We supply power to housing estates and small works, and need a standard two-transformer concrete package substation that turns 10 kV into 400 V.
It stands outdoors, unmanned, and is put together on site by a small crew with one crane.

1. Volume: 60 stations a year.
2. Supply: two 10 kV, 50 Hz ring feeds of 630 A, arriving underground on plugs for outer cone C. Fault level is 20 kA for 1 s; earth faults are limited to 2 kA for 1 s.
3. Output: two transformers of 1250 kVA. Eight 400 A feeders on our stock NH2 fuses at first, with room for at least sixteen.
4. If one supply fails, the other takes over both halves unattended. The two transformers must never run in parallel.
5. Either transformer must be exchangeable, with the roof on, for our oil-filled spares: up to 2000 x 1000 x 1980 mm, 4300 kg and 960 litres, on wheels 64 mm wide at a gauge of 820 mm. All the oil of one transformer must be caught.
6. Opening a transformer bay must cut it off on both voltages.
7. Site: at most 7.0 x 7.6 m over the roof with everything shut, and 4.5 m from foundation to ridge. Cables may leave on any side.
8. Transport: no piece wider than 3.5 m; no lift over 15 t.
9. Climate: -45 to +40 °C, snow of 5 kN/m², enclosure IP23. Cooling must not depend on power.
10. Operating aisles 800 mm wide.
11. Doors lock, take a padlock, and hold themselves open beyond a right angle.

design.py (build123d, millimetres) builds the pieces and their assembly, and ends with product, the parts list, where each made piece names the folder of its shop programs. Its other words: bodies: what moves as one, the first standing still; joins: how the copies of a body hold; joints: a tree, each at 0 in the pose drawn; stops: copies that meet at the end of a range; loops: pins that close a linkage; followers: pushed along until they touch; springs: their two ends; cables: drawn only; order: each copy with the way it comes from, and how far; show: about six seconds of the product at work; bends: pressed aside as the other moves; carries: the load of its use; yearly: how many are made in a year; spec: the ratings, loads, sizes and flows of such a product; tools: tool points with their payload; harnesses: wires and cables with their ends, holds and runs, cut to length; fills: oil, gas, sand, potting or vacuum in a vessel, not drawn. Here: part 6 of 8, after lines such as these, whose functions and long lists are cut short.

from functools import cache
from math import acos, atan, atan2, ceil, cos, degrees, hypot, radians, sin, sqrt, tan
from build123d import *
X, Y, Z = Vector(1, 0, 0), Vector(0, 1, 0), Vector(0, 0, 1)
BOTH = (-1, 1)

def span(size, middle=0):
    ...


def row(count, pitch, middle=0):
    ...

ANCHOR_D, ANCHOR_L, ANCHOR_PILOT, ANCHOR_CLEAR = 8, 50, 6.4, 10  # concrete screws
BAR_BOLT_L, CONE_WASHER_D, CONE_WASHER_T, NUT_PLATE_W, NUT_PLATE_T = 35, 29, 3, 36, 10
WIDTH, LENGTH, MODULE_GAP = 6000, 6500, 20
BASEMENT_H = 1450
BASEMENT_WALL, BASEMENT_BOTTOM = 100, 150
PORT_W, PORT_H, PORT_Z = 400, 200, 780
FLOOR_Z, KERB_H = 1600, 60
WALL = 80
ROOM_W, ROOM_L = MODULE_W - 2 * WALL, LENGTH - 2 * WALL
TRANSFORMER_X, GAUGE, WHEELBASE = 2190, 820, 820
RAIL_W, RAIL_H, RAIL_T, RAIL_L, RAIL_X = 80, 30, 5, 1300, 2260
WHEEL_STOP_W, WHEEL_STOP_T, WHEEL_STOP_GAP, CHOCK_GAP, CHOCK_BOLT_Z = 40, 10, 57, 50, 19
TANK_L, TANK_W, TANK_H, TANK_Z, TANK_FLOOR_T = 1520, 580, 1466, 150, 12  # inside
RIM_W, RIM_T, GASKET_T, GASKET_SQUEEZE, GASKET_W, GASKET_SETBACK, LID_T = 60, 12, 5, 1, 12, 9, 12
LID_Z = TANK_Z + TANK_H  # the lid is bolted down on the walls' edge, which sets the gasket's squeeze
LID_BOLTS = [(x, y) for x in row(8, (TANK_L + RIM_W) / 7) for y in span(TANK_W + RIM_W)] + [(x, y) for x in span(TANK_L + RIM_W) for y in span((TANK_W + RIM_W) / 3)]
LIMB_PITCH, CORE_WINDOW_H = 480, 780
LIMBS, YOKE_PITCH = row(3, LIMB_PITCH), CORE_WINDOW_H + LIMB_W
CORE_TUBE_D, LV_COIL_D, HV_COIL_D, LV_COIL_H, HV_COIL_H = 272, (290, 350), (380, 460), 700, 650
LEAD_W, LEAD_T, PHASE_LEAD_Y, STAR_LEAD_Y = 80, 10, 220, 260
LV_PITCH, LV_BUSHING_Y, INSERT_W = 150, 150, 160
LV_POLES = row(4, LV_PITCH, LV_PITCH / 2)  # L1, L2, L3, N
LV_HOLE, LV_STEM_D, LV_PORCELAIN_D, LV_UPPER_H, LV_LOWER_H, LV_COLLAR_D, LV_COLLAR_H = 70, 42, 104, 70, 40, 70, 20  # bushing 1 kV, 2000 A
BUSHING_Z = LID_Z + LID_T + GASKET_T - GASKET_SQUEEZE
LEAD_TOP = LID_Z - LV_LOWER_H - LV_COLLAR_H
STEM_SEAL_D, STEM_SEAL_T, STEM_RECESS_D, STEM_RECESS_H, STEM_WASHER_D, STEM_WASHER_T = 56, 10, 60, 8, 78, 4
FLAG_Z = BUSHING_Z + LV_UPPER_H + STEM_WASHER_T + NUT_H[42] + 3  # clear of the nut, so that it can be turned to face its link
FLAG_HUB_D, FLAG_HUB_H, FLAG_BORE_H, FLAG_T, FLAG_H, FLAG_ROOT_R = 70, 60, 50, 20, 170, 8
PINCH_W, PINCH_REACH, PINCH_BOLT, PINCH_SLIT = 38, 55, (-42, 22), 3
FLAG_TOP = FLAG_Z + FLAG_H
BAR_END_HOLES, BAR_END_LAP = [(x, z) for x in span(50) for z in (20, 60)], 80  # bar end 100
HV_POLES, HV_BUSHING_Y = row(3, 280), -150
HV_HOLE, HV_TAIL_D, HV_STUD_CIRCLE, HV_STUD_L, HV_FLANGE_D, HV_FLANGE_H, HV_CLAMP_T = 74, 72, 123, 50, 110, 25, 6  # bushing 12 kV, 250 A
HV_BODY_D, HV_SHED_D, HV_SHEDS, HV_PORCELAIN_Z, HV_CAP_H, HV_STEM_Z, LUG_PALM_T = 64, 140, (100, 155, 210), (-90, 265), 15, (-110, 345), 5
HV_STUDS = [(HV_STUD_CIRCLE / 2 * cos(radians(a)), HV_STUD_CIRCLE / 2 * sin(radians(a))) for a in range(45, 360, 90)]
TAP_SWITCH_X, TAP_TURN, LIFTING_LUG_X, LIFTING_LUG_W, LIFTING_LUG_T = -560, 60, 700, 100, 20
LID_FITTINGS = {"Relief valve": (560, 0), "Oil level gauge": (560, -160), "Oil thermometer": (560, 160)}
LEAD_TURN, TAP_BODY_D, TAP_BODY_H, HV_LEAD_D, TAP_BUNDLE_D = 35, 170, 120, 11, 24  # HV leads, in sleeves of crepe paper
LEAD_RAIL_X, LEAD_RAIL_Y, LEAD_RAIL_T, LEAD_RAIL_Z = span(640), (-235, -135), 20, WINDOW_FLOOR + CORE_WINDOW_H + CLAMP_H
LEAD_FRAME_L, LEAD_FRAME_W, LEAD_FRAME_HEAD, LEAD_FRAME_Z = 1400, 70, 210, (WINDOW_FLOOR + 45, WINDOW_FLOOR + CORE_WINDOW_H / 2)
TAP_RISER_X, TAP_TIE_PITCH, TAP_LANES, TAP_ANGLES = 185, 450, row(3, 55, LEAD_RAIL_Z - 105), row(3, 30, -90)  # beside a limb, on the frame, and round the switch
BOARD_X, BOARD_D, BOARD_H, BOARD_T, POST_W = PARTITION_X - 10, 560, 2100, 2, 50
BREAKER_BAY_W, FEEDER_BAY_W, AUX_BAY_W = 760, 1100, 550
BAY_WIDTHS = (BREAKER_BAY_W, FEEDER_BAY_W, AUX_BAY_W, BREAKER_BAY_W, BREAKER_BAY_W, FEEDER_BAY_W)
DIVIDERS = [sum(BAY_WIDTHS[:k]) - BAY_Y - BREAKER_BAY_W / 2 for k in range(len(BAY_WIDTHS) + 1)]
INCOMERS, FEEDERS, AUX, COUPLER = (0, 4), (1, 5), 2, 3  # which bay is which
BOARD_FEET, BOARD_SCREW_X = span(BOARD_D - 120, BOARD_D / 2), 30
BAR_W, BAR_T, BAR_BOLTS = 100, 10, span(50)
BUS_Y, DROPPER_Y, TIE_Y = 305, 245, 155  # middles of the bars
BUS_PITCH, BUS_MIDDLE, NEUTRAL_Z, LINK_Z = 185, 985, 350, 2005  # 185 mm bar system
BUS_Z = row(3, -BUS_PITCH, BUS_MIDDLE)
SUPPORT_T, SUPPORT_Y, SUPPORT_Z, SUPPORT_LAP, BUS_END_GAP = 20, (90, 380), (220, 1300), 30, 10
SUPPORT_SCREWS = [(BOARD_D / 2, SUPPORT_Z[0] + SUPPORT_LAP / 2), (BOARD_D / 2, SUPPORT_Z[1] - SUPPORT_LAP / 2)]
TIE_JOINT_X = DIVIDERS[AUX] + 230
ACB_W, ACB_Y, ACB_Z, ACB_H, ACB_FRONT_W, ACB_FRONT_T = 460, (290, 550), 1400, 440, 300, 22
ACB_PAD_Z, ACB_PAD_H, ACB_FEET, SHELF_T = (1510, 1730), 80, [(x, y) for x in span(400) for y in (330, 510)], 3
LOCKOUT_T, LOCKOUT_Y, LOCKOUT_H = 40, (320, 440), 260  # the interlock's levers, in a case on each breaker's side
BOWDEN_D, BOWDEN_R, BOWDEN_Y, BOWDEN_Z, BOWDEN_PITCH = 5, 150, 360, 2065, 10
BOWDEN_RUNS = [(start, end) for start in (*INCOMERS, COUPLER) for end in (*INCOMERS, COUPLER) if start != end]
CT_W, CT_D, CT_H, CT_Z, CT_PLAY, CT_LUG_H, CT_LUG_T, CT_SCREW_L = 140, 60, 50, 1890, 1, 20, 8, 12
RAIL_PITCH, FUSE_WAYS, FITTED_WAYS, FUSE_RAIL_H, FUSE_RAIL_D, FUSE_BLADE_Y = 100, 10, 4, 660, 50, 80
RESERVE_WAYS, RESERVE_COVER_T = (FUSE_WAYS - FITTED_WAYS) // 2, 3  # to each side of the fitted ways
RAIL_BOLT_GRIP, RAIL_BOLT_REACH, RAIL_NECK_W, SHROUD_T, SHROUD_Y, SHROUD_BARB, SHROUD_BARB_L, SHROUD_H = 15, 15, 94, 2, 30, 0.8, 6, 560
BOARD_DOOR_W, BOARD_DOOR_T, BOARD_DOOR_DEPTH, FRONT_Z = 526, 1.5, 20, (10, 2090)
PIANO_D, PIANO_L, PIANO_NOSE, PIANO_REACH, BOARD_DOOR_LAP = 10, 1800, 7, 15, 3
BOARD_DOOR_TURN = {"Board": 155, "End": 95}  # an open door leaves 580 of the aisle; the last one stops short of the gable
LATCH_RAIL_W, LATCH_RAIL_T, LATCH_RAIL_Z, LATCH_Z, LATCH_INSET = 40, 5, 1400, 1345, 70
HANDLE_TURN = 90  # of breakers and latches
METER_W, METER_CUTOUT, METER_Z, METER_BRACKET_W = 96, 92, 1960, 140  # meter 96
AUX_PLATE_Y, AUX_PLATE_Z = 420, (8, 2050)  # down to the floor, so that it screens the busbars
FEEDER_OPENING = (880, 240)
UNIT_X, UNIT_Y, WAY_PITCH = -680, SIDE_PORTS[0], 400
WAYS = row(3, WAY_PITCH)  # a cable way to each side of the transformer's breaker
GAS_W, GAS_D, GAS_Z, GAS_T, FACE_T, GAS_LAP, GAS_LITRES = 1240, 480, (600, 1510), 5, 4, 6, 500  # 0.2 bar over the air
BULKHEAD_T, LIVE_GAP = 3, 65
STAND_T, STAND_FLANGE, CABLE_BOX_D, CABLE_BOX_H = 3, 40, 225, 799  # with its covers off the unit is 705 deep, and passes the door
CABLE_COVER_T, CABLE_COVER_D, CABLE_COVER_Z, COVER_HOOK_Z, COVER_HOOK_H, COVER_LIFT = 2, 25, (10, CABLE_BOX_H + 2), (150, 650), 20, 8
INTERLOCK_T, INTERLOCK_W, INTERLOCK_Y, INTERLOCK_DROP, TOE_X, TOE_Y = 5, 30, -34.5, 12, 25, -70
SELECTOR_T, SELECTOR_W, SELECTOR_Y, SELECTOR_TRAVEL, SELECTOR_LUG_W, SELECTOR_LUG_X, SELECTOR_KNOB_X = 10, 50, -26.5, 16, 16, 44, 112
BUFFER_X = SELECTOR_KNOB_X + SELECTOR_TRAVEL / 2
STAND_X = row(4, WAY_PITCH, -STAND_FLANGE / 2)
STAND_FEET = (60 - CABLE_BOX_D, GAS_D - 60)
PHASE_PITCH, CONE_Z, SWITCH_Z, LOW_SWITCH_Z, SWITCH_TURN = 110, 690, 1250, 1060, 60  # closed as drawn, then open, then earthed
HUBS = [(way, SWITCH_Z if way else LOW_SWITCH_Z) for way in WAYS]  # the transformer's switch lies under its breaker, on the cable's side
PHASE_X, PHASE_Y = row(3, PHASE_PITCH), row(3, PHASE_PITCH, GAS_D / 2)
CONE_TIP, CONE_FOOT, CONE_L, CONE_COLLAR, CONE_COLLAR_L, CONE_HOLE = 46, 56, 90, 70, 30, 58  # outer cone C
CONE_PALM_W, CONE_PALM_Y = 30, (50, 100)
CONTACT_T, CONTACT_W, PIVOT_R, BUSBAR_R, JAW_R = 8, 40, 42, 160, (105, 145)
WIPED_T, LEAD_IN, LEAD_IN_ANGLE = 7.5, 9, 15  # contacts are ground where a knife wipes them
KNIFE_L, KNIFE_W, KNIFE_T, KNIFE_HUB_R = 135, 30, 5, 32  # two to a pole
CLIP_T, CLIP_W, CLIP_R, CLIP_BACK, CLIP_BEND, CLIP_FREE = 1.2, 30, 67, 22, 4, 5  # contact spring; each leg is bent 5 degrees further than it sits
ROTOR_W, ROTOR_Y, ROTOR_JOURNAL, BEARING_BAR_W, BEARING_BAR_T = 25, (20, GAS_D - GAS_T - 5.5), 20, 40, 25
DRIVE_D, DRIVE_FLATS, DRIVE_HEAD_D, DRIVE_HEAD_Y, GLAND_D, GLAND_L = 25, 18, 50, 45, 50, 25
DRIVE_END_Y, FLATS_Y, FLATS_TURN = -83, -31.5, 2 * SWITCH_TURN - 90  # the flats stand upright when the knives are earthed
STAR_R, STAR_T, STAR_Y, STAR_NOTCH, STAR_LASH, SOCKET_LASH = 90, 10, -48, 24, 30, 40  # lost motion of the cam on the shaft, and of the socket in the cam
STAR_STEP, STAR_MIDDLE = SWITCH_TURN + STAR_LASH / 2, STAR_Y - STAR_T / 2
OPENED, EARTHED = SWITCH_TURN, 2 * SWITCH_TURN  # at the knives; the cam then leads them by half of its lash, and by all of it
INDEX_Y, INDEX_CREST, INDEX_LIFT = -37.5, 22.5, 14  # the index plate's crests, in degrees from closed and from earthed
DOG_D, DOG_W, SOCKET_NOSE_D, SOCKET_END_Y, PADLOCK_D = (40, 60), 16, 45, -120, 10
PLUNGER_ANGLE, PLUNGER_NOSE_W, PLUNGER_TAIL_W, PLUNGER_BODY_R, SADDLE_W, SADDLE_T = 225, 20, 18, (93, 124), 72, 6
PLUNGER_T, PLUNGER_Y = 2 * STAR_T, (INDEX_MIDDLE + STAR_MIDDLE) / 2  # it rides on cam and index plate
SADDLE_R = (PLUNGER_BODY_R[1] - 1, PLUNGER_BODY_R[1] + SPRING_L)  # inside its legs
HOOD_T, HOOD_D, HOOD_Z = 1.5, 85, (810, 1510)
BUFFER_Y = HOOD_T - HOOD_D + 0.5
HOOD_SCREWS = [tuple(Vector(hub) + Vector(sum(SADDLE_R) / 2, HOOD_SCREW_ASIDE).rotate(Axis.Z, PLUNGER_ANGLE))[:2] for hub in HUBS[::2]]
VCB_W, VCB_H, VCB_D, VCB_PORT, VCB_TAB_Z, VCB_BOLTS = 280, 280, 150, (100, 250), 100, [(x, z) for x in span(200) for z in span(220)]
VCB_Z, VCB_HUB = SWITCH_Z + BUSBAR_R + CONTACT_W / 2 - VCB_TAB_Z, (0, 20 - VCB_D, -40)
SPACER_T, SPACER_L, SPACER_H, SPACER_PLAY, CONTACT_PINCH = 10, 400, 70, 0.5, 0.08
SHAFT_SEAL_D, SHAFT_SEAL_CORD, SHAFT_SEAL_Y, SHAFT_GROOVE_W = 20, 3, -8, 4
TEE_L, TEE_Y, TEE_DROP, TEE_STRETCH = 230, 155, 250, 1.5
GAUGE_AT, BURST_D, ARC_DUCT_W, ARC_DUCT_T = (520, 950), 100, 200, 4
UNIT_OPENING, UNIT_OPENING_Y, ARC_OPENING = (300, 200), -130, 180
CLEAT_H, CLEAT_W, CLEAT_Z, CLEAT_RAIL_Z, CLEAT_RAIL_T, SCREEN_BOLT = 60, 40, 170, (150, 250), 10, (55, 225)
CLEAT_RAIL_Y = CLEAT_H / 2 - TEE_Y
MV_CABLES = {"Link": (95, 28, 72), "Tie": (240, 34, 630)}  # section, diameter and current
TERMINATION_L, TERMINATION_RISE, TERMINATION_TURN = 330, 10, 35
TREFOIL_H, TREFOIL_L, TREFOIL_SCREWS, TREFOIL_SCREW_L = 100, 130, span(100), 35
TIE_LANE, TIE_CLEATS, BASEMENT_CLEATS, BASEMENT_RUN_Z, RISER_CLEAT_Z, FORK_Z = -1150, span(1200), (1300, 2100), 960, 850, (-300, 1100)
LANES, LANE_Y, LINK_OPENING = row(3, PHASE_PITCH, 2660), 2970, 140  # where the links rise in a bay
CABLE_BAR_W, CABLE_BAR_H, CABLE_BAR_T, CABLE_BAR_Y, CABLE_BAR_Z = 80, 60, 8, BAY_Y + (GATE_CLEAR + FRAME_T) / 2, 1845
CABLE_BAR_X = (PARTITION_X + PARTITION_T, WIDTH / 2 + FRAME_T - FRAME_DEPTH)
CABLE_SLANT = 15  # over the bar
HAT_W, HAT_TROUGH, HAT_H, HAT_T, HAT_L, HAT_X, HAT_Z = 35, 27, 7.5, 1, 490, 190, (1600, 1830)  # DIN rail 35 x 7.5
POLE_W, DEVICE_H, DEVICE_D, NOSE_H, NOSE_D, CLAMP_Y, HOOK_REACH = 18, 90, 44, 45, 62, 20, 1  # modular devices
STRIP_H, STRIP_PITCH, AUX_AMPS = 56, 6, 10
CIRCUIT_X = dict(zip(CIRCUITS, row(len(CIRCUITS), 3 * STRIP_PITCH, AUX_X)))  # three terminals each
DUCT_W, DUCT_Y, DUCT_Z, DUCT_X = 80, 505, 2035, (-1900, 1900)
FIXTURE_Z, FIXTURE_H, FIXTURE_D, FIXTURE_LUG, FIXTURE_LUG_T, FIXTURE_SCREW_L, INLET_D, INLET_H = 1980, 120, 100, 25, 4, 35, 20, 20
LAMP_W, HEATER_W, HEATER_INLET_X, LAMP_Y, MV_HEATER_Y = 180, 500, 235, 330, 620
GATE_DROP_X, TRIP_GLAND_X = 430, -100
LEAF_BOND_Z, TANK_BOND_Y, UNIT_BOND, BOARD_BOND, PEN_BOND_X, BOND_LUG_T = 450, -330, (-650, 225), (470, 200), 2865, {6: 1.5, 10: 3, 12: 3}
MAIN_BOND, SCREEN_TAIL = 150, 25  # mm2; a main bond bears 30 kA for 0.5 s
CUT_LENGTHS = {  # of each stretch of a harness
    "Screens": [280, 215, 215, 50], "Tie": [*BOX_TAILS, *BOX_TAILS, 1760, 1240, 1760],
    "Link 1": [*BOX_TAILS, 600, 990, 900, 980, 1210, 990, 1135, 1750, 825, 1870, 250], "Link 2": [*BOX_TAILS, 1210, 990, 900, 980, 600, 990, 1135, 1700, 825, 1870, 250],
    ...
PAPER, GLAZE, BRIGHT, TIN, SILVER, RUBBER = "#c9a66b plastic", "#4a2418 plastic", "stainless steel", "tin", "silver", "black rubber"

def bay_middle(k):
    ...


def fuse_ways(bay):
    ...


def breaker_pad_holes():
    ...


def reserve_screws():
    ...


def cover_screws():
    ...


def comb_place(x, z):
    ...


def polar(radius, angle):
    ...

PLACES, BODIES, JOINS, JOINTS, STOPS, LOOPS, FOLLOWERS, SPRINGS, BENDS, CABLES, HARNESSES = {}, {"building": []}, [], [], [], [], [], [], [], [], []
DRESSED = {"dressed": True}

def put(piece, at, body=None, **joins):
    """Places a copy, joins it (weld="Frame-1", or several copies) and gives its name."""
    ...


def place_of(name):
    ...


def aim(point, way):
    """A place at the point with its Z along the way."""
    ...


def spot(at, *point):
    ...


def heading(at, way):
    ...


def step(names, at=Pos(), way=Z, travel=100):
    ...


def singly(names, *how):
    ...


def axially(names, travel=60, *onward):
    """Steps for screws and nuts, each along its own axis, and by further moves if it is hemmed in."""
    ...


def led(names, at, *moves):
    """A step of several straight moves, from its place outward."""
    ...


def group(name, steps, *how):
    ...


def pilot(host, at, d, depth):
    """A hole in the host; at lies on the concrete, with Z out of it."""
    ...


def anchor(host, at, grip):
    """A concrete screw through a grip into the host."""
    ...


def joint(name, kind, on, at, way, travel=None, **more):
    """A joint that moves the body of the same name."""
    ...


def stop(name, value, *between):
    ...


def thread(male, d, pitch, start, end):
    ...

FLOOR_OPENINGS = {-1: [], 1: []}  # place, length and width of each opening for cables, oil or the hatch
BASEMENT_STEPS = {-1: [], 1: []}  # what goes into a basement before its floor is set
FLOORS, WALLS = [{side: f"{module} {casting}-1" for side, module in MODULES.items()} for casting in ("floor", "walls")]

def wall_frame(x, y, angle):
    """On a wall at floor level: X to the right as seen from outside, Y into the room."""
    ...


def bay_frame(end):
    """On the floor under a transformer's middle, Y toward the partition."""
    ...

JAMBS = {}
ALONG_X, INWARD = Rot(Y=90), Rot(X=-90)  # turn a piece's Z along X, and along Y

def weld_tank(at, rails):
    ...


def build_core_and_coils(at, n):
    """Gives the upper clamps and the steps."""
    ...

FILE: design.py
def dress_lid(at, n, clamps):
    """Bushings, tap switch and fittings."""
    lid, top = put("Tank lid", at * Pos(0, 0, LID_Z)), at * Pos(0, 0, LID_Z + LID_T)
    lv, hv = [[at * Pos(x, y, BUSHING_Z) for x in poles] for poles, y in ((LV_POLES, LV_BUSHING_Y), (HV_POLES, HV_BUSHING_Y))]
    on_lid = Pos(0, 0, GASKET_SQUEEZE - GASKET_T)
    lugs = [put("Lifting lug", top * Pos(x, 0), weld=[lid, *clamps]) for x in span(2 * LIFTING_LUG_X)]
    studs = [put("Stud ring", seat * on_lid, weld=lid) for seat in hv]
    insert = put("Lid insert", at * Pos(LV_PITCH / 2, LV_BUSHING_Y, LID_Z), weld=lid)
    gaskets = [put("Bushing gasket", seat * on_lid) for seat in hv] + [put("LV gasket", place_of(insert) * Pos(0, 0, LID_T))]
    outer, sheds = [put("LV outer porcelain", seat) for seat in lv], [put("HV porcelain", seat) for seat in hv]
    steps = [step(lid), step(lugs, at, -Z, 150), *singly([insert, studs, gaskets, outer + sheds], at, Z, 150)]
    steps.append(led(put("Bushing clamp", hv[1] * Pos(0, 0, HV_FLANGE_H)), at, Z * 30, Y * -160, Z * 300))
    for side in BOTH:
        nuts = [put("Nut M10", seat * Pos(x, y, HV_FLANGE_H + HV_CLAMP_T)) for seat in hv for x, y in HV_STUDS if y * side > 0]
        steps.append(led(nuts, at, Z * 30, side * Y * 80, Z * 300))
    seals = [put("Cap seal", seat * on_lid * Pos(0, 0, HV_PORCELAIN_Z[1])) for seat in hv]
    caps = [put("Bushing cap", seat * Pos(0, 0, HV_PORCELAIN_Z[1])) for seat in hv]
    stems = [put("HV stem", seat, solder=cap) for seat, cap in zip(hv, caps)]
    steps += [step(seals), *group(f"HV stems {n}", singly([stems, caps]), at, Z, 420)]
    steps += axially([put("Nut M12", seat * aim((0, 0, HV_PORCELAIN_Z[0]), -Z)) for seat in hv])
    steps.append(step([put("LV inner porcelain", seat * Pos(0, 0, LID_Z - LV_LOWER_H - BUSHING_Z)) for seat in lv], at, -Z))
    steps.append(step([put("LV stem", seat * Pos(0, 0, LEAD_TOP - BUSHING_Z)) for seat in lv], at, -Z, 250))
    for kind, z in (("Stem seal", LV_UPPER_H - STEM_RECESS_H), ("Stem nut", LV_UPPER_H), ("LV flag", FLAG_Z - BUSHING_Z)):
        steps.append(step([put(kind, seat * Pos(0, 0, z)) for seat in lv]))
    steps += axially([put("Bolt M10x35", place_of(flag) * aim((PINCH_W / 2, *PINCH_BOLT), X)) for flag in steps[-1]["put"]], 45, Z * 200)
    switch, name = at * Pos(TAP_SWITCH_X, 0, LID_Z), f"tap switch {n}"
    unit = [put("Tap switch case", switch), put("Tap switch knob", switch * Rot(Z=TAP_TURN), name)]
    rotary(name, "building", switch, (-TAP_TURN, TAP_TURN), unit)
    fittings = [put(kind, top * Pos(x, y)) for kind, (x, y) in LID_FITTINGS.items()]
    return steps + [step(unit, at, -Z), step([put("Nut M42", top * Pos(TAP_SWITCH_X, 0)), *fittings], at, Z, 150)]


def rotary(name, on, at, travel, unit, **more):
    """The joint of a bought unit with a detent and stops of its own."""
    joint(name, "hinge", on, at, Z, travel, holds_by=unit, **more)
    for angle in travel:
        stop(name, angle, *unit)


def wire_hv_side(n, at):
    """Each winding starts at its bushing and ends at the next one's start; six taps go from its middle to the switch."""
    (low, middle), frame_top, tip = LEAD_FRAME_Z, LEAD_RAIL_Z + LEAD_RAIL_T, BUSHING_Z + HV_STEM_Z[0] + 4
    front, back = LEAD_RAIL_Y[0] - LEAD_RAIL_T - HV_LEAD_D / 2, LEAD_RAIL_Y[0] + TAP_BUNDLE_D / 2
    (finish, start), (reach, aside) = span(HV_COIL_H - 160, middle), polar(HV_COIL_D[1] / 2, LEAD_TURN)
    stub = -front - reach

    def tab(k, side, z, way):
        return wire_end(f"HV winding-{3 * n - 2 + k}", "weld", at, (LIMBS[k] + side * aside, -reach, z), way.normalized(), Z, pitch=8)

    def lashed(x, y, z, way):
        return {"by": "tape", "on": f"Lead frame-{n}", "at": spot(at, x, y, z), "along": heading(at, way.normalized())}

    def lead(kind, k, first, second, way, d, size, amps):
        name = f"{kind} {n} L{k + 1}"
        wires = [[f"{name}/{pin}", f"a.{pin}", f"b.{pin}", f"{size} mm2 brown", load] for pin, load in enumerate(amps, 1)]
        points = [place if isinstance(place, dict) else spot(at, *place) for place in way]
        connect(name, first, second, points, {**DRESSED, "cover": "brown sleeve"}, after=f"Lead frame-{n}", like=f"{kind} L{k + 1}", wires=wires)

    for k, (x, pole, lane) in enumerate(zip(LIMBS, HV_POLES, TAP_LANES)):
        stem = wire_end(f"HV stem-{3 * n - 2 + k}", "solder", at, (pole, HV_BUSHING_Y - 6, tip), -Y, after=f"@lid {n}")
        way = [(x - aside, front, start + 50 + stub), (pole, front, frame_top - 90), lashed(pole, front, frame_top - 20, Z), (pole, front, tip)]
        lead("Line lead", k, tab(k, -1, start + 50, Z - Y), stem, way, HV_LEAD_D, 25, [72])

        following = (k + 1) % 3
        if following:
            first, way = tab(k, 1, finish, Z - Y), [(x + aside, front, finish + stub), lashed(x + LIMB_PITCH / 2, front, middle, 2 * X + 3 * Z)]
        else:
            first = tab(k, -1, finish, -X - Y)
            way = [(x - aside - stub, front, finish), (LIMB_PITCH / 2, front, low), *[lashed(u, front, low, -X) for u in (80, -340)], (-GAUGE / 2, front, low)]
        lead("Delta lead", k, first, tab(following, -1, start, -Z - Y), [*way, (LIMBS[following] - aside, front, start - stub)], HV_LEAD_D, 16, [42])

        riser, level, outward = x + TAP_RISER_X, LID_Z - TAP_BODY_H + 45, Vector(*polar(1, TAP_ANGLES[k]))
        climb = TAP_SWITCH_X + back * outward.X / outward.Y
        contacts = wire_end(f"Tap switch case-{n}", "weld", at, Vector(TAP_SWITCH_X, 0, level) + outward * TAP_BODY_D / 2, outward, Z, pitch=8, after=f"@lid {n}")
        way = [(riser, back, middle + 100), (riser, back, lane), *[lashed(u, back, lane, -X) for u in row(k + 1, -TAP_TIE_PITCH, (riser + climb) / 2)], (climb, back, lane), (climb, back, level)]
        lead("Tap leads", k, tab(k, 1, middle, Vector(TAP_RISER_X - aside, back + reach, 100)), contacts, way, TAP_BUNDLE_D, 16, [0, 0, 42, 42, 0, 0])


def bay_rails(n):
    return [f"Transformer rail-{2 * n - k}" for k in (1, 0)]


def lay_transformer(n, end):
    """It is rolled in through the gate's opening, against the stop, and chocked by a bolt across each rail."""
    at, rails = bay_frame(end), bay_rails(n)
    tank = weld_tank(at, rails)
    wire_hv_side(n, at)
    clamps, active = build_core_and_coils(at, n)
    active += group(f"lid {n}", dress_lid(at, n, clamps), at, Z, 300)
    active += axially([put("Stem nut", at * Pos(x, LV_BUSHING_Y, LEAD_TOP - LEAD_T) * Rot(X=180)) for x in LV_POLES], 45, heading(at, Y * -TANK_W))
    bar = put("Wheel stop", at * Pos(0, (WHEELBASE + WHEEL_STOP_W) / 2 + WHEEL_STOP_GAP, RAIL_H - RAIL_T), weld=rails)
    tank += group(f"active part {n}", active, at, Z, TANK_H + 100) + axially([put("Bolt M12x30", at * Pos(x, y, LID_Z + LID_T)) for x, y in LID_BOLTS])
    chocks = [put("Chock bolt", place_of(rail) * aim((-RAIL_W / 2, -WHEELBASE / 2 - CHOCK_GAP, CHOCK_BOLT_Z), -X)) for rail in rails]
    return [step(bar), *group(f"transformer {n}", tank, at, -Y, 1500), *axially(chocks, 120, X * 500)]


BOARD = wall_frame(BOARD_X, 0, 90)
AIR_BREAKER = ("air circuit breaker 400 V 2000 A 50 kA, three poles, fixed, with trip unit, trip lock-out and alarm contact, spring motor 230 V, "
               "coils and second shunt trip 24 V, and its maker's two-of-three cable interlock")
AIR_BREAKER_THREADS = [thread(False, 12, 1.75, (x, y, z), (x, y + 25, z)) for x, y, z in breaker_pad_holes()]
AIR_BREAKER_THREADS += [thread(False, 10, 1.5, (x, y, ACB_Z), (x, y, ACB_Z + 22)) for x, y in ACB_FEET]
BUSBAR_COVER = "insulating cover for 185 mm busbars, with captive polyamide screws M12"
RESERVE_COVER_THREADS = [thread(True, 12, 1.75, (x, 0, z), (x, -BAR_T, z)) for x, z in reserve_screws()]
FUSE_RAIL_THREADS = [thread(True, 12, 1.75, (0, 0, z), (0, -RAIL_BOLT_REACH, z)) for z in row(3, BUS_PITCH)]


def bolt_laps(joints):
    """A nut plate behind, and two bolts from the aisle, at each lap (x, y, z) of two bars."""
    plates = [put("Nut plate", BOARD * Pos(x, y - BAR_T - NUT_PLATE_T, z)) for x, y, z in joints]
    bolts = [put("Bar bolt", BOARD * aim((x + u, y + BAR_T, z), Y)) for x, y, z in joints for u in BAR_BOLTS]
    return [step(plates, BOARD, -Y, 50), *axially(bolts, BOARD_D)]


def bolt_pads(bay, level):
    holes = [(bay_middle(bay) + x, y - BAR_T, z) for x, y, z in breaker_pad_holes() if z == level]
    return axially([put("Bar bolt", BOARD * aim(hole, -Y)) for hole in holes], 40)


def hang_board_door(name, post, x, hand, *onward):
    """A door whose hinged edge is at x, with its latch toward hand."""
    axis = BOARD * Pos(x - hand * PIANO_NOSE, BOARD_D + PIANO_REACH, sum(FRONT_Z) / 2)
    face = BOARD * Pos(x + hand * BOARD_DOOR_W / 2, BOARD_D + BOARD_DOOR_DEPTH, sum(FRONT_Z) / 2) * Rot(X=90)
    door = put("Right board door" if hand > 0 else "Left board door", face, name)
    kind = "End" if x > DIVIDERS[-1] else "Board"
    hinge = [put(f"{kind} hinge frame half", axis * Rot(Z=180) * Rot(Y=90 - 90 * hand), weld=post), put("Board hinge door half", axis * Rot(Z=-90 * hand), name, weld=door)]
    seat = face * Pos(hand * (BOARD_DOOR_W / 2 - LATCH_INSET), LATCH_Z - sum(FRONT_Z) / 2, BOARD_DOOR_T) * Rot(Z=90)
    latch = [put("Latch case", seat, name, weld=door), put("Latch tongue", seat, f"{name} latch")]
    joint(name, "hinge", "building", axis, hand * Z, (0, BOARD_DOOR_TURN[kind]), after={f"{name} latch": HANDLE_TURN}, holds_by="hand")
    rotary(f"{name} latch", name, seat, (0, HANDLE_TURN), latch)
    stop(name, 0, door, post)
    return [{"group": name, "steps": [step(door), step(latch, BOARD, -Y), step(hinge, BOARD, -hand * X)]}, led("@" + name, BOARD, Z * -9, Y * 200, *onward)]


def weld_board_frame():
    """Gives the walls, and the steps for all but the two end walls, which close the row once the bars are in."""
    walls = [put("Board end wall", BOARD * Pos(DIVIDERS[0], 0)), *[put("Board divider", BOARD * Pos(x, 0)) for x in DIVIDERS[1:-1]],
             put("Board end wall", BOARD * Pos(DIVIDERS[-1] + POST_W, BOARD_D) * Rot(Z=180))]
    members = {k: [put("Breaker shelf", BOARD * Pos(bay_middle(k), 0, ACB_Z), weld=walls[k:k + 2])] for k in (*INCOMERS, COUPLER)}
    for k in (*FEEDERS, AUX):
        lap = POST_W / 2 if walls[k + 1] == walls[-1] else 0  # behind the last wall's flange, which faces the other way
        members[k] = [put("Short latch rail" if k == AUX else "Long latch rail", BOARD * Pos(DIVIDERS[k] + lap, BOARD_D - BOARD_T, LATCH_RAIL_Z), weld=walls[k:k + 2])]
    members[AUX].append(put("Auxiliary plate", BOARD * Pos(DIVIDERS[AUX], AUX_PLATE_Y), weld=walls[AUX:AUX + 2]))
    chain = [names for k in range(1, len(BAY_WIDTHS)) for names in (members[k], walls[k + 1])][:-1]
    roofs = [put(kind, place_of(half[0]) * Pos(0, BOARD_D / 2, BOARD_H), weld=half) for kind, half in (("Entry board roof", walls[:4]), ("Board roof", walls[:3:-1]))]
    brackets = [put("Meter bracket", BOARD * Pos(bay_middle(k), BOARD_D), weld=roof) for k, roof in zip(INCOMERS, roofs)]
    return walls, [step(walls[1]), step(members[0], BOARD, -X), *singly(chain, BOARD, X), *singly(roofs), step(brackets, BOARD, Y)]


def lay_interlock():
    """A closed breaker pulls a Bowden cable to each of the others, and a breaker with both its cables pulled is held tripped:
    neither hand nor coil can put the transformers in parallel, or feed one back."""
    top = ACB_Z + ACB_H
    for y, bays in zip(row(len(BOWDEN_RUNS), BOWDEN_PITCH, BOWDEN_Y), BOWDEN_RUNS):
        left, right = sorted(bay_middle(k) - (ACB_W + LOCKOUT_T) / 2 for k in bays)
        way = [(left, top, Z), (left, BOWDEN_Z - BOWDEN_R, Z), (left + BOWDEN_R, BOWDEN_Z, X), (right - BOWDEN_R, BOWDEN_Z, X), (right, BOWDEN_Z - BOWDEN_R, -Z), (right, top, -Z)]
        CABLES.append({"d": BOWDEN_D, "finish": RUBBER, "through": [["building", spot(BOARD, x, y, z), heading(BOARD, along)] for x, z, along in way]})


def lay_board():
    """Gives the steps up to the finished bars, and those for the fronts."""
    walls, steps = weld_board_frame()
    supports = [put("Busbar support", BOARD * Pos(x + BOARD_T, 0)) for x in DIVIDERS[:-1]] + [put("Busbar support", BOARD * Pos(DIVIDERS[-1] + POST_W - BOARD_T - SUPPORT_T, 0))]
    screws = [axially([put("Tapping screw", place_of(wall) * aim((0, y, z), -X)) for y, z in SUPPORT_SCREWS]) for wall in walls]
    row_length = sum(BAY_WIDTHS)
    for k in (1, 2):
        steps += [led(supports[k], BOARD, X * 2 * POST_W, Y * -BOARD_D), *screws[k]]
    steps.append(step([put("First section busbar", BOARD * Pos(0, BUS_Y, z)) for z in BUS_Z], BOARD, -X, row_length / 2))
    ties = [put(f"Tie bar L{k}", BOARD * Pos(TIE_JOINT_X, 0, z), weld=f"First section busbar-{k}") for k, z in enumerate(BUS_Z, 1)]
    steps.append(step(ties, BOARD, X, row_length))
    for k in (3, 4, 5):
        steps += [led(supports[k], BOARD, X * (BREAKER_BAY_W - 2 * POST_W), Y * BOARD_D), *screws[k]]
    bars = [put("Second section busbar", BOARD * Pos(0, BUS_Y, z)) for z in BUS_Z] + [put("Neutral busbar", BOARD * Pos(0, BUS_Y, NEUTRAL_Z))]
    steps += singly([bars, put("Wiring duct", BOARD * Pos(0, 0, DUCT_Z), glue=walls[1:5])], BOARD, X, row_length)
    for k, way in ((0, -X), (-1, X)):
        steps += group(f"board end {1 - k}", [step(walls[k]), step(supports[k], BOARD, -way), *screws[k]], BOARD, way)
    steps += axially([put("Earth boss", BOARD * aim((DIVIDERS[-1] + POST_W, *BOARD_BOND), X), weld=walls[-1])])
    fronts = []
    for k, name in zip((*INCOMERS, COUPLER), ("LV breaker 1", "LV breaker 2", "LV coupler")):
        bay = BOARD * Pos(bay_middle(k), 0)
        hub = bay * aim((0, ACB_Y[1], ACB_Z + ACB_H / 2), Y)
        opened, first = (HANDLE_TURN, {"LV breaker 1": HANDLE_TURN}) if k == COUPLER else (0, {})  # the coupler closes only once an incomer is open
        unit = [put("Air breaker case", bay), put("Air breaker handle", hub * Rot(Z=opened), name)]
        rotary(name, "building", hub, (-opened, HANDLE_TURN - opened), unit, after=first)
        steps += [step(unit, BOARD, Y, BOARD_D), *axially([put("Bolt M10x20", bay * aim((x, y, ACB_Z - SHELF_T), -Z)) for x, y in ACB_FEET], 70)]
        poles = [bay * Pos(x, 0) for x in LV_POLES[:3]]
        steps.append(step([put(f"Dropper L{phase}", pole) for phase, pole in enumerate(poles, 1)], BOARD, -Y, 50))
        steps += bolt_laps([(bay_middle(k) + x, BUS_Y - BAR_T / 2, z) for x, z in zip(LV_POLES, BUS_Z)]) + bolt_pads(k, ACB_PAD_Z[0])
        cover = put("Coupler cover" if k == COUPLER else "Incomer cover", bay * Pos(0, BOARD_D))
        fronts += [step(cover, BOARD, Y), *axially([put("Tapping screw", bay * aim((x, BOARD_D + BOARD_DOOR_T, z), Y)) for x, z in cover_screws()])]
        if k == COUPLER:
            risers = [put(f"Riser L{phase}", pole, weld=tie) for phase, (pole, tie) in enumerate(zip(poles, ties), 1)]
            steps += [step(risers, BOARD, -Y, 50), *bolt_pads(k, ACB_PAD_Z[1])]
        else:
            steps += [step(put("Neutral dropper", bay * Pos(LV_POLES[3], 0)), BOARD, -Y, BOARD_D), *bolt_laps([(bay_middle(k) + LV_POLES[3], BUS_Y - BAR_T / 2, NEUTRAL_Z)])]
            steps.append(step(put("Panel meter", bay * Pos(0, BOARD_D, METER_Z), snap=f"Meter bracket-{INCOMERS.index(k) + 1}"), BOARD, Y))
    lay_interlock()
    for n, k in enumerate(FEEDERS, 1):
        ways = [BOARD * Pos(x, BUS_Y + BAR_T / 2, BUS_MIDDLE) for x in fuse_ways(k)]
        fitted, middle = ways[RESERVE_WAYS:-RESERVE_WAYS], RESERVE_WAYS // 2
        steps.append(led(put("Reserve cover", ways[middle] * Rot(Y=180)), BOARD, Y * 100, X * POST_W, Y * BOARD_D))
        steps.append(led(put("Reserve cover" if k == FEEDERS[-1] else "Short reserve cover", ways[-1 - middle]), BOARD, Y * 100, X * -POST_W, Y * BOARD_D))
        rails = [put("Fuse rail", way) for way in fitted]
        fuses = [put("NH2 fuse", way * Pos(0, FUSE_BLADE_Y, z)) for way in fitted for z in row(3, BUS_PITCH)]
        steps += singly([rails, fuses, [put("Fuse shroud", way, snap=rail) for way, rail in zip(fitted, rails)]], BOARD, Y, BOARD_D)
        fronts += hang_board_door(f"feeder door {2 * n - 1}", walls[k], DIVIDERS[k] + POST_W - BOARD_DOOR_LAP, 1)
        fronts += hang_board_door(f"feeder door {2 * n}", walls[k + 1], DIVIDERS[k + 1] + BOARD_DOOR_LAP, -1)
        FLOOR_OPENINGS[1].append((BOARD * Pos(bay_middle(k) + POST_W / 2, BUS_Y), *FEEDER_OPENING))
    fronts += hang_board_door("auxiliary door", walls[AUX], DIVIDERS[AUX] + POST_W - BOARD_DOOR_LAP, 1, X * -FEEDER_BAY_W)
    feet = [anchor(FLOORS[1], place_of(wall) * Pos(BOARD_SCREW_X, y), BOARD_T) for wall in walls[::3] for y in BOARD_FEET]
    return group("LV board", steps + lay_auxiliary_bay(), BOARD, Z, BOARD_H + 300) + axially(feet[:-2], 120, Y * 200, X * BOARD_D) + axially(feet[-2:], 120, Y * -200, X * BOARD_D), fronts


def lay_links(k, end):
    """Gives the steps before the transformer is rolled in, and those after."""
    steps = []
    for x in LV_POLES:
        at = BOARD * Pos(bay_middle(k) + x, 0)
        link = put("LV link", at)
        fitting = singly([link, put("Link braid", at, solder=link)])  # silver-brazed by torch
        if x != LV_POLES[3]:
            fitting.append(step(put("Current transformer", at * Pos(0, DROPPER_Y, CT_Z), clamp=link), BOARD, -Z, 300))
        steps += group(link.lower(), fitting, BOARD, -Y, 400)
    steps += bolt_pads(k, ACB_PAD_Z[1]) + bolt_laps([(bay_middle(k) + LV_POLES[3], DROPPER_Y + BAR_T / 2, ACB_PAD_Z[1])])
    flags = [(x + u, LV_BUSHING_Y + FLAG_T / 2 + BAR_T, FLAG_TOP - z) for x in LV_POLES for u, z in BAR_END_HOLES]
    return steps, axially([put("Bar bolt", bay_frame(end) * aim(hole, Y)) for hole in flags], 60, Y * -700)


VACUUM_BREAKER = "vacuum circuit breaker 12 kV 630 A 20 kA for gas tanks, with spring drive, interlock sector, relay and flange seal"
VACUUM_BREAKER_THREADS = [thread(False, 10, 1.5, (x, 0, z), (x, -20, z)) for x, z in VCB_BOLTS]
VACUUM_BREAKER_THREADS += [thread(False, 10, 1.5, (0, y + CONTACT_T / 2, z), (0, y + CONTACT_T / 2 + 14, z)) for y in PHASE_Y for z in span(2 * VCB_TAB_Z)]
CONE_PALM_THREAD = thread(False, 10, 1.5, *[(0, CONE_PALM_Y[1] - 20, z) for z in span(CONE_PALM_W)])


def cone_thread(male, length):
    return thread(male, 16, 2, (0, -CONE_COLLAR_L - CONE_L, 0), (0, length - CONE_COLLAR_L - CONE_L, 0))


def unit_frame(end):
    return wall_frame(UNIT_X, end * UNIT_Y, -90)


def build_way(name, at, face, hub_z):
    """A three-position switch in the gas; gives what is welded to the face, the steps, and the shaft."""
    hub = at * Pos(0, 0, hub_z)
    welded = [put("Shaft gland", hub * Pos(0, FACE_T - GLAND_L) * INWARD, weld=face), *[put("Cone bushing", at * Pos(x, 0, CONE_Z), weld=face) for x in PHASE_X]]
    shaft, seal = put("Drive shaft", hub * INWARD * Rot(Z=-FLATS_TURN), name), put("Shaft seal", hub * Pos(0, SHAFT_SEAL_Y) * INWARD, name)
    tank = [face, face.replace("face", "shell")]
    comb, brace = put("Earthing comb", at * comb_place(0, hub_z), solder=tank), put("Strap brace", hub, glue=tank)  # the comb is silver-brazed by torch
    inside = group(f"{name} shaft", [step(shaft), step(seal, at, -Y)], at, Y, 120)
    for k, x in enumerate(PHASE_X, 1):
        inside.append(step(put(f"{'Pivot' if hub_z == SWITCH_Z else 'Breaker'} strap L{k}", at), at, X, 50))
        inside += axially([put("Bolt M10x20", at * Pos(x, CONE_PALM_Y[1] - 20, CONE_Z + CONE_PALM_W / 2 + CONTACT_T))], 25)
    poles = [[put("Switch knife", hub * Pos(0, y), name) for y in span(WIPED_T + KNIFE_T, phase)] for phase in PHASE_Y]
    blades, clips = sum(poles, []), [put("Contact spring", hub * Pos(0, y, CLIP_R), name, snap=pole) for y, pole in zip(PHASE_Y, poles)]
    inside += [step(blades), step(put("Switch rotor", hub * Pos(0, ROTOR_Y[0]) * INWARD, name), at, Y, GAS_D), step(clips, at, X, 50)]
    inside += [step(comb, at, Y), led(brace, at, X * -40, Y * GAS_D)]
    stop(name, 0, blades[0], brace)
    stop(name, EARTHED, blades[0], comb)
    return welded, inside, shaft


def build_drive(name, at, face, hub_z, shaft, stands, after):
    """Snap drive, selector, cable cover and its interlock of one way; gives the steps of what is welded on, the cover, and the layers in their order."""
    hub, lash, plunger, turning, selecting, locking = at * Pos(0, 0, hub_z), *[f"{name} {part}" for part in ("cam", "plunger", "socket", "selector", "interlock")]
    line = hub * Rot(Y=-PLUNGER_ANGLE) * Pos(0, PLUNGER_Y)
    guide, nose = put("Plunger guide", line * Pos(0, -PLUNGER_Y), weld=face), put("Plunger", line, plunger)
    spring = put("Plunger spring", line * Pos(PLUNGER_BODY_R[1], 0) * ALONG_X)
    plate, cam, socket = put("Index plate", hub * Pos(0, INDEX_Y), name), put("Star cam", hub * Pos(0, STAR_Y), lash), put("Drive socket", hub * INWARD, turning)
    selector, holder = put("Selector slide", hub, selecting), put("Buffer holder", hub * Pos(BUFFER_X, 0), weld=face)
    lug, buffer = put("Selector lug", hub * Pos(SELECTOR_LUG_X, 0), selecting, weld=selector), put("Drive buffer", hub * Pos(BUFFER_X, BUFFER_Y) * INWARD, glue=holder)
    bar, cover = put("Interlock bar" if hub_z == SWITCH_Z else "Short interlock bar", hub, locking), put("Cable box cover", at * Pos(STAND_T, 0), rests=stands)

    joint(name, "hinge", "building", hub, Y, (0, EARTHED), holds_by=[nose, plate], after=after)
    joint(lash, "hinge", name, hub * Pos(0, STAR_MIDDLE), Y, (0, STAR_LASH), holds_by=[nose, cam])
    joint(turning, "hinge", lash, hub * Pos(0, STAR_MIDDLE), Y, (0, SOCKET_LASH), holds_by="hand")
    joint(plunger, "slide", "building", line * Pos(SADDLE_R[0], 0), X, (0, STAR_NOTCH + 1))
    joint(selecting, "slide", "building", hub * Pos(0, SELECTOR_Y), X, (0, SELECTOR_TRAVEL), holds_by=[buffer, selector], after={**after, name: OPENED, lash: STAR_LASH / 2})
    joint(locking, "slide", "building", hub * Pos(0, INTERLOCK_Y), Z, (0, COVER_LIFT + 2), holds_by="hand", after={**after, selecting: SELECTOR_TRAVEL, name: EARTHED, lash: STAR_LASH})
    for moving, values, pair in ((lash, (0, STAR_LASH), (cam, shaft)), (turning, (0, SOCKET_LASH), (socket, cam)), (selecting, (0, SELECTOR_TRAVEL), (selector, shaft)),
                                 (locking, (0,), (bar, cover)), (locking, (COVER_LIFT + 2,), (bar, shaft))):
        for value in values:
            stop(moving, value, *pair)
    FOLLOWERS.append({"joint": plunger, "between": [nose, cam, plate], "toward": -1})
    SPRINGS.append({"copy": spring, "from": ["building", spot(line, SADDLE_R[1], 0, 0)], "to": [plunger, spot(line, PLUNGER_BODY_R[1], 0, 0)]})
    BENDS.append([buffer, selector])
    welded = [*group(f"{name} spring", [step(guide), step(spring, line, Z), step(nose, line, -X, 200)], at, -Y), step(holder, at, -Y)]
    return welded, cover, group(selecting, [step(selector), step(lug, at, -Y)], at, -Y, 200) + singly([buffer, bar, plate, cam, socket], at, -Y, 200)


def fit_breaker(name, at):
    """Between the busbars and the transformer's switch; gives the steps before the busbars go in, and those after."""
    seat = at * Pos(0, 0, VCB_Z)
    unit = [put("Vacuum breaker case", seat), put("Vacuum breaker handle", seat * aim(VCB_HUB, -Y), name)]
    rotary(name, "building", seat * aim(VCB_HUB, -Y), (0, HANDLE_TURN), unit)
    steps = [step(unit, at, -Y, GAS_D), *axially([put("Bolt M10x20", seat * aim((x, FACE_T, z), Y)) for x, z in VCB_BOLTS])]
    steps.append(step([put("Breaker contact", at * Pos(0, y, LOW_SWITCH_Z) * Rot(X=90)) for y in PHASE_Y], at, X, 50))
    lower, upper = [[put("Bolt M10x20", seat * aim((0, y - CONTACT_T / 2, z), -Y)) for y in PHASE_Y] for z in span(2 * VCB_TAB_Z)]
    return steps + axially(lower, 25, heading(at, X * 80), heading(at, Y * GAS_D)), axially(upper, 25, Z * VCB_H)


def lay_ring_main_unit(n, end):
    at, breaker = unit_frame(end), f"MV breaker {n}"
    face = put("Gas tank face", at)
    shell = put("Gas tank shell", at, weld=face)
    stands = [put("Stand wall", at * Pos(x, 0), weld=shell) for x in STAND_X]
    ways = [(f"{kind} switch {n}", at * Pos(x, 0), face, z) for kind, (x, z) in zip(("ring", "transformer", "tie")[::end], HUBS)]
    welded, inside, shafts = zip(*[build_way(*way) for way in ways])
    springs, covers, layers = zip(*[build_drive(*way, shafts[k], stands[k:k + 2], {breaker: HANDLE_TURN} if k == 1 else {}) for k, way in enumerate(ways)])
    fitting, bolting = fit_breaker(breaker, at)
    steps = [step(face), step(sum(welded, []), at, -Y, 150), *sum(springs, []), *sum(inside, []), *fitting]
    bulkheads = [put("Gas tank bulkhead", at * Pos(x, 0), weld=[face, shell]) for x in span(WAY_PITCH + SPACER_T + BULKHEAD_T)]
    spacers = [put("Busbar spacer", at * Pos(x, 0, SWITCH_Z), glue=bulkhead) for x, bulkhead in zip(span(WAY_PITCH), bulkheads)]
    bars = [put("MV busbar", at * Pos(0, y, SWITCH_Z) * Rot(X=90), glue=spacers) for y in PHASE_Y]
    steps += [*singly([bulkheads, spacers, bars]), *bolting, led([put("Arc chute", at * Pos(x, 0, z), glue=bars) for x, z in HUBS[::2]], at, Z * -25, Y * GAS_D)]
    bearings = [put(kind, at * Pos(0, GAS_D - GAS_T, z) * Rot(X=90), weld=shell) for kind, z in (("Bearing bar", SWITCH_Z), ("Bearing block", LOW_SWITCH_Z))]
    disc = put("Bursting disc", at * aim((0, GAS_D / 2, GAS_Z[0]), -Z), weld=shell)
    steps += group(f"gas tank shell {n}", [step(shell), step(bearings, at, -Y), step(disc, at, -Z)], at, Y, GAS_D)
    steps += [step(put("Gas tank end", at * Pos(s * (GAS_W + GAS_T) / 2, 0), weld=[face, shell]), at, s * X) for s in BOTH]
    steps.append(step(put("Arc duct", at * Pos(0, GAS_D / 2), weld=shell), at, -Z))
    steps += [step(stands, at, -Z), step(put("Cleat rail", at * Pos(0, CLEAT_RAIL_Y), weld=stands), at, X, GAS_W + 50), step(put("Gas gauge", at * aim((GAUGE_AT[0], 0, GAUGE_AT[1]), -Y)), at, -Y)]
    feet = [anchor(FLOORS[-1], at * Pos(x + STAND_FLANGE / 2 + STAND_T, y), STAND_T) for x in (STAND_X[0], STAND_X[-1]) for y in STAND_FEET]
    plugs = [put("Tee connector", at * Pos(way + x, 0, CONE_Z)) for way in (0, end * WAY_PITCH) for x in PHASE_X]

    hood, handle, hub = put("Mechanism hood", at), f"switch lever {n}", at * Pos(0, 0, LOW_SWITCH_Z)
    lever = put("Switch lever", hub, handle)
    joint(handle, "slide", f"transformer switch {n} socket", hub * Pos(0, SOCKET_END_Y + 15), -Y, (0, 25), holds_by="hand", comes_out=True)
    stop(handle, 0, lever, shafts[1])
    closing = [led(covers, at, Z * (COVER_LIFT - 1), Y * -400), *sum(layers, []), *singly([hood, lever], at, -Y, 200)]
    closing += axially([put("Bolt M6x12", at * aim((x, -HOOD_D, z), -Y)) for x, z in HOOD_SCREWS])
    closing.append(step(put("Grommet", at * Pos(TRIP_GLAND_X, -HOOD_D / 2, HOOD_Z[1]), snap=hood)))
    FLOOR_OPENINGS[-1] += [(at * Pos(x, UNIT_OPENING_Y), *UNIT_OPENING) for x in WAYS] + [(at * Pos(0, GAS_D / 2), ARC_OPENING, ARC_OPENING)]  # cables, and arc gas
    return group(f"ring main unit {n}", steps, at, Z, 2500) + axially(feet) + [step(plugs, at, -Y, 150)], closing


ROW_CLEAT_THREADS = [thread(True, 10, 1.5, (x, CLEAT_H / 2, 0), (x, CLEAT_H / 2 + CLEAT_RAIL_T, 0)) for x in span(PHASE_PITCH)]
TREFOIL_THREADS = [thread(True, ANCHOR_D, -4, (0, y, 0), (0, y, -TREFOIL_SCREW_L)) for y in TREFOIL_SCREWS]


def cleated(cleat, point, way):
    return {"by": cleat, "at": spot(place_of(cleat), *point), "along": heading(place_of(cleat), way)}


def trefoil_hold(kind, host, point, normal, way):
    """A cleat on the concrete at the point, with the cables along the way."""
    at = Plane(point, x_dir=way, z_dir=normal).location
    for y in TREFOIL_SCREWS:
        pilot(host, at * Pos(0, y), ANCHOR_PILOT, TREFOIL_SCREW_L + 5)
    return cleated(put(f"{kind} trefoil cleat", at), (0, 0, TREFOIL_H / 2), X)

def cable_box(kind, n):
    """Cleats a way's cores under their tees and earths their screens; gives each core's end and hold, their fork under the floor, and the steps."""
    tees = [f"Tee connector-{6 * n - 5 + 3 * list(MV_CABLES).index(kind) + k}" for k in range(3)]
    at = place_of(tees[1]) * Pos(0, 0, -CONE_Z)
    cleat, seat = put(f"{kind} row cleat", at * Pos(0, -TEE_Y, CLEAT_Z)), at * aim((SCREEN_BOLT[0], CLEAT_RAIL_Y, SCREEN_BOLT[1]), -Y)
    bolt = put("Bolt M10x20", seat * Pos(0, 0, BOND_LUG_T[10]))
    tails = {f"a{k}": wire_end(tee, "lead", place_of(tee), (0, 21 - TEE_Y, 20 - TEE_DROP), Y) for k, tee in enumerate(tees, 1)}
    HARNESSES.append({"name": f"{kind} screens {n}", "after": "@gate 2 set", "ends": {**tails, "e": ring_lug(bolt, 10, seat, Z)},
                      "holds": {"y": {"at": spot(at, SCREEN_BOLT[0], CLEAT_RAIL_Y - 5, SCREEN_BOLT[1] + 60), "along": [0, 0, -1]}},
                      "runs": [[key, length, "y"] for key, length in zip((*tails, "e"), CUT_LENGTHS["Screens"])],
                      "wires": [["PE", f"{key}.1", "e.1", f"{SCREEN_TAIL} mm2 flex green-yellow", 0] for key in tails]})
    ends = [wire_end(tee, "mould", place_of(tee), (0, -TEE_Y, -TEE_DROP), -Z) for tee in tees]  # crimped, and the body pushed over
    fork = {"at": spot(at, 0, -TEE_Y, FORK_Z[0]), "along": [0, 0, -1]}
    return (ends, [cleated(cleat, (x, 0, 0), -Z) for x in PHASE_X], fork), [step([cleat, bolt], at, -Y, 200)]


def mv_cable(name, first, second, way):
    """Three cores, each from its end through a cleat to a fork; between the two forks they are strapped in trefoil along points and holds."""
    kind, ends, holds, runs = name.split()[0], {}, {}, []
    (size, d, amps), lengths = MV_CABLES[kind], iter(CUT_LENGTHS.get(name, ()))
    for key, (tips, cleats, fork) in zip("ab", (first, second)):
        holds[f"{key}y"] = fork
        for k, (tip, cleat) in enumerate(zip(tips, cleats), 1):
            ends[f"{key}{k}"], holds[f"{key}c{k}"] = tip, cleat
            runs.append([f"{key}{k}", next(lengths, 0), f"{key}c{k}", next(lengths, 0), f"{key}y"])
    trunk = ["ay", next(lengths, 0)]
    for k, place in enumerate(way, 1):
        if isinstance(place, dict):
            holds[f"h{k}"] = place
        trunk += [f"h{k}", next(lengths, 0)] if isinstance(place, dict) else [place]
    cables = [{"kind": f"1x{size} screened cable 12 kV", "d": d, "from": f"a{k}", "to": f"b{k}", "cores": [[f"{name} L{k}", "1", "1", "black", amps]]} for k in (1, 2, 3)]
    HARNESSES.append({"name": name, "after": "@gate 2 set", "ends": ends, "holds": holds, "runs": [*runs, {"via": [*trunk, "by"], "cover": "ties"}], "cables": cables})


def lay_mv_links(n, end):
    """From the transformer way's cones through both basements, round the oil pan, up the gable and over a bar to the bushings."""
    FLOOR_OPENINGS[1].append((Pos(LANES[1], end * LANE_Y, FLOOR_Z), LINK_OPENING, LINK_OPENING))
    over = Pos(CABLE_BAR_X[0], end * CABLE_BAR_Y, FLOOR_Z + CABLE_BAR_Z) * Rot(X=-end * CABLE_SLANT)
    bar = put("Cable bar", over, weld=[f"{'Rear' if end > 0 else 'Front'} partition panel-1", JAMBS[f"gate {n}"][n - 1]])
    cleat = put("Link row cleat", over * Pos(LANES[1] - CABLE_BAR_X[0], 0, CLEAT_H / 2) * Rot(X=-90))
    caps = [bay_frame(end) * Pos(pole, HV_BUSHING_Y, BUSHING_Z + HV_PORCELAIN_Z[1] + HV_CAP_H) * Rot(Z=end * (90 - TERMINATION_TURN) - 90) for pole in HV_POLES]
    lugs, nuts = [put("Cable termination", cap) for cap in caps], [put("Nut M12", cap * Pos(0, 0, LUG_PALM_T)) for cap in caps]
    tails = [wire_end(lug, "mould", cap, (TERMINATION_L, 0, TERMINATION_RISE), X, Y) for lug, cap in zip(lugs, caps)]  # crimped, and the sleeve shrunk on
    riser, gable, port = ROOM_L / 2 - TREFOIL_H / 2, end * (LENGTH / 2 - BASEMENT_WALL), (MODULE_GAP + BASEMENT_WALL) / 2
    bay = tails, [cleated(cleat, (x, 0, 0), end * Z) for x in PHASE_X[::-end]], {"at": [LANES[1], end * riser, FLOOR_Z + FORK_Z[1]], "along": [0, 0, -1]}
    box, steps = cable_box("Link", n)
    sill = trefoil_hold("Link", "Basement-2", (port, end * UNIT_Y, PORT_Z - PORT_H / 2), Z, X)
    below = [trefoil_hold("Link", "Basement-2", (x, gable, BASEMENT_RUN_Z), -end * Y, X) for x in BASEMENT_CLEATS]
    above = trefoil_hold("Link", WALLS[1], (LANES[1], end * ROOM_L / 2, FLOOR_Z + RISER_CLEAT_Z), -end * Y, Z)
    mv_cable(f"Link {n}", box, bay, [sill, *below, *[[LANES[1], end * LANE_Y, z] for z in (BASEMENT_H, FLOOR_Z + KERB_H)], above])
    BASEMENT_STEPS[1] += [led(sill["by"], Pos(), Z * 50, X * 400, Z * BASEMENT_H), *axially([hold["by"] for hold in below], 100, Z * BASEMENT_H)]
    return [*steps, *singly([lugs, nuts]), *axially([above["by"]], 100, Z * BOARD_H), led(bar, Pos(), Y * -end * 100, X * 1600), step(cleat, over, Z, 600)]


def lay_mv_tie():
    """Between the two units, along the basement's bottom and clear of the ladder."""
    boxes, steps = zip(*[cable_box("Tie", n) for n in (1, 2)])
    holds = [trefoil_hold("Tie", "Basement-1", (TIE_LANE, y, BASEMENT_BOTTOM), Z, Y) for y in TIE_CLEATS]
    mv_cable("Tie", *boxes, holds)
    BASEMENT_STEPS[-1] += axially([hold["by"] for hold in holds], BASEMENT_H)
    return sum(steps, [])


def inner_wall(side):
    """On the wall that carries a module's tray: X along the station, Y into the room."""
    return wall_frame(WIDTH / 2 - WALL if side > 0 else -MODULE_GAP / 2 - WALL, 0, 90)


def wire_end(on, by, at, point, out, across=X, **more):
    return {"on": on, "by": by, "at": spot(at, *point), "out": heading(at, out), "row": heading(at, across), **more}


def connect(name, first, second, way, *styles, after="Cable entry-1", like=None, **conductors):
    """A harness between two ends, led along points and holds; each stretch has its style, or that of the one before."""
    lengths, holds, stretches = iter(CUT_LENGTHS.get(like or name, ())), {}, [["a"]]
    for place in way:
        if isinstance(place, dict):
            holds[f"h{len(stretches)}"] = place
            stretches[-1].append(f"h{len(stretches)}")
            stretches.append(stretches[-1][-1:])
        else:
            stretches[-1].append(place)
    stretches[-1].append("b")
    runs = [{"via": [start, next(lengths, 0), *rest], **(styles[:k + 1] or [{}])[-1]} for k, (start, *rest) in enumerate(stretches)]
    HARNESSES.append({"name": name, "after": after, "ends": {"a": first, "b": second}, "holds": holds, "runs": runs, **conductors})


def cores(kind, d, *nets):
    """A cable whose cores (net, colour, amps) go pin to pin."""
    return [{"kind": kind, "d": d, "from": "a", "to": "b", "cores": [[net, str(k), str(k), colour, amps] for k, (net, colour, amps) in enumerate(nets, 1)]}]


def pair(nets, size, amps, colours=("brown", "blue"), ends="ab"):
    return [[net, f"{ends[0]}.{k}", f"{ends[1]}.{k}", f"{size} mm2 flex {colour}", amps] for k, (net, colour) in enumerate(zip(nets, colours), 1)]


def on_rail(level, x):
    return BOARD * Pos(x, AUX_PLATE_Y + HAT_H, HAT_Z[level])


def terminals(circuit, side, count=2, depth=CLAMP_Y):
    """A circuit's first terminals, from below or from above: pin 1 is the same terminal on both sides."""
    middle = sum(row(3, STRIP_PITCH, CIRCUIT_X[circuit])[:count]) / count
    return wire_end("Terminal strip-1", "ferrule", on_rail(1, middle), (0, depth, side * STRIP_H / 2), side * Z, pitch=STRIP_PITCH)


def fixture_threads(width):
    return [thread(True, ANCHOR_D, -4, (x, 0, 0), (x, -FIXTURE_SCREW_L, 0)) for x in span(width + FIXTURE_LUG)]


def hang_fixture(name, wall, host, x, z=FIXTURE_Z):
    """A lamp or heater with its gland at x; gives the cable's end, the cable and the steps."""
    kind, width, inlet, net, amps = ("Lamp", LAMP_W, 0, "LIGHT", 0.1) if "lamp" in name else ("Heater", HEATER_W, HEATER_INLET_X, "HEAT", 4.4)
    at = wall * Pos(x - inlet, 0, z)
    unit = put(kind, at)
    for u in span(width + FIXTURE_LUG):
        pilot(host, at * aim((u, 0, 0), Y), ANCHOR_PILOT, FIXTURE_SCREW_L + 5)
    cable = cores("3x1.5 cable", 7.5, (f"L {net}", "brown", amps), (f"N {net}", "blue", amps), ("PE", "green-yellow", 0))
    return wire_end(unit, "lead", at, (inlet, FIXTURE_D / 2, FIXTURE_H / 2 + INLET_H), Z), cable, [led(unit, at, Y * 150, Z * 700)]
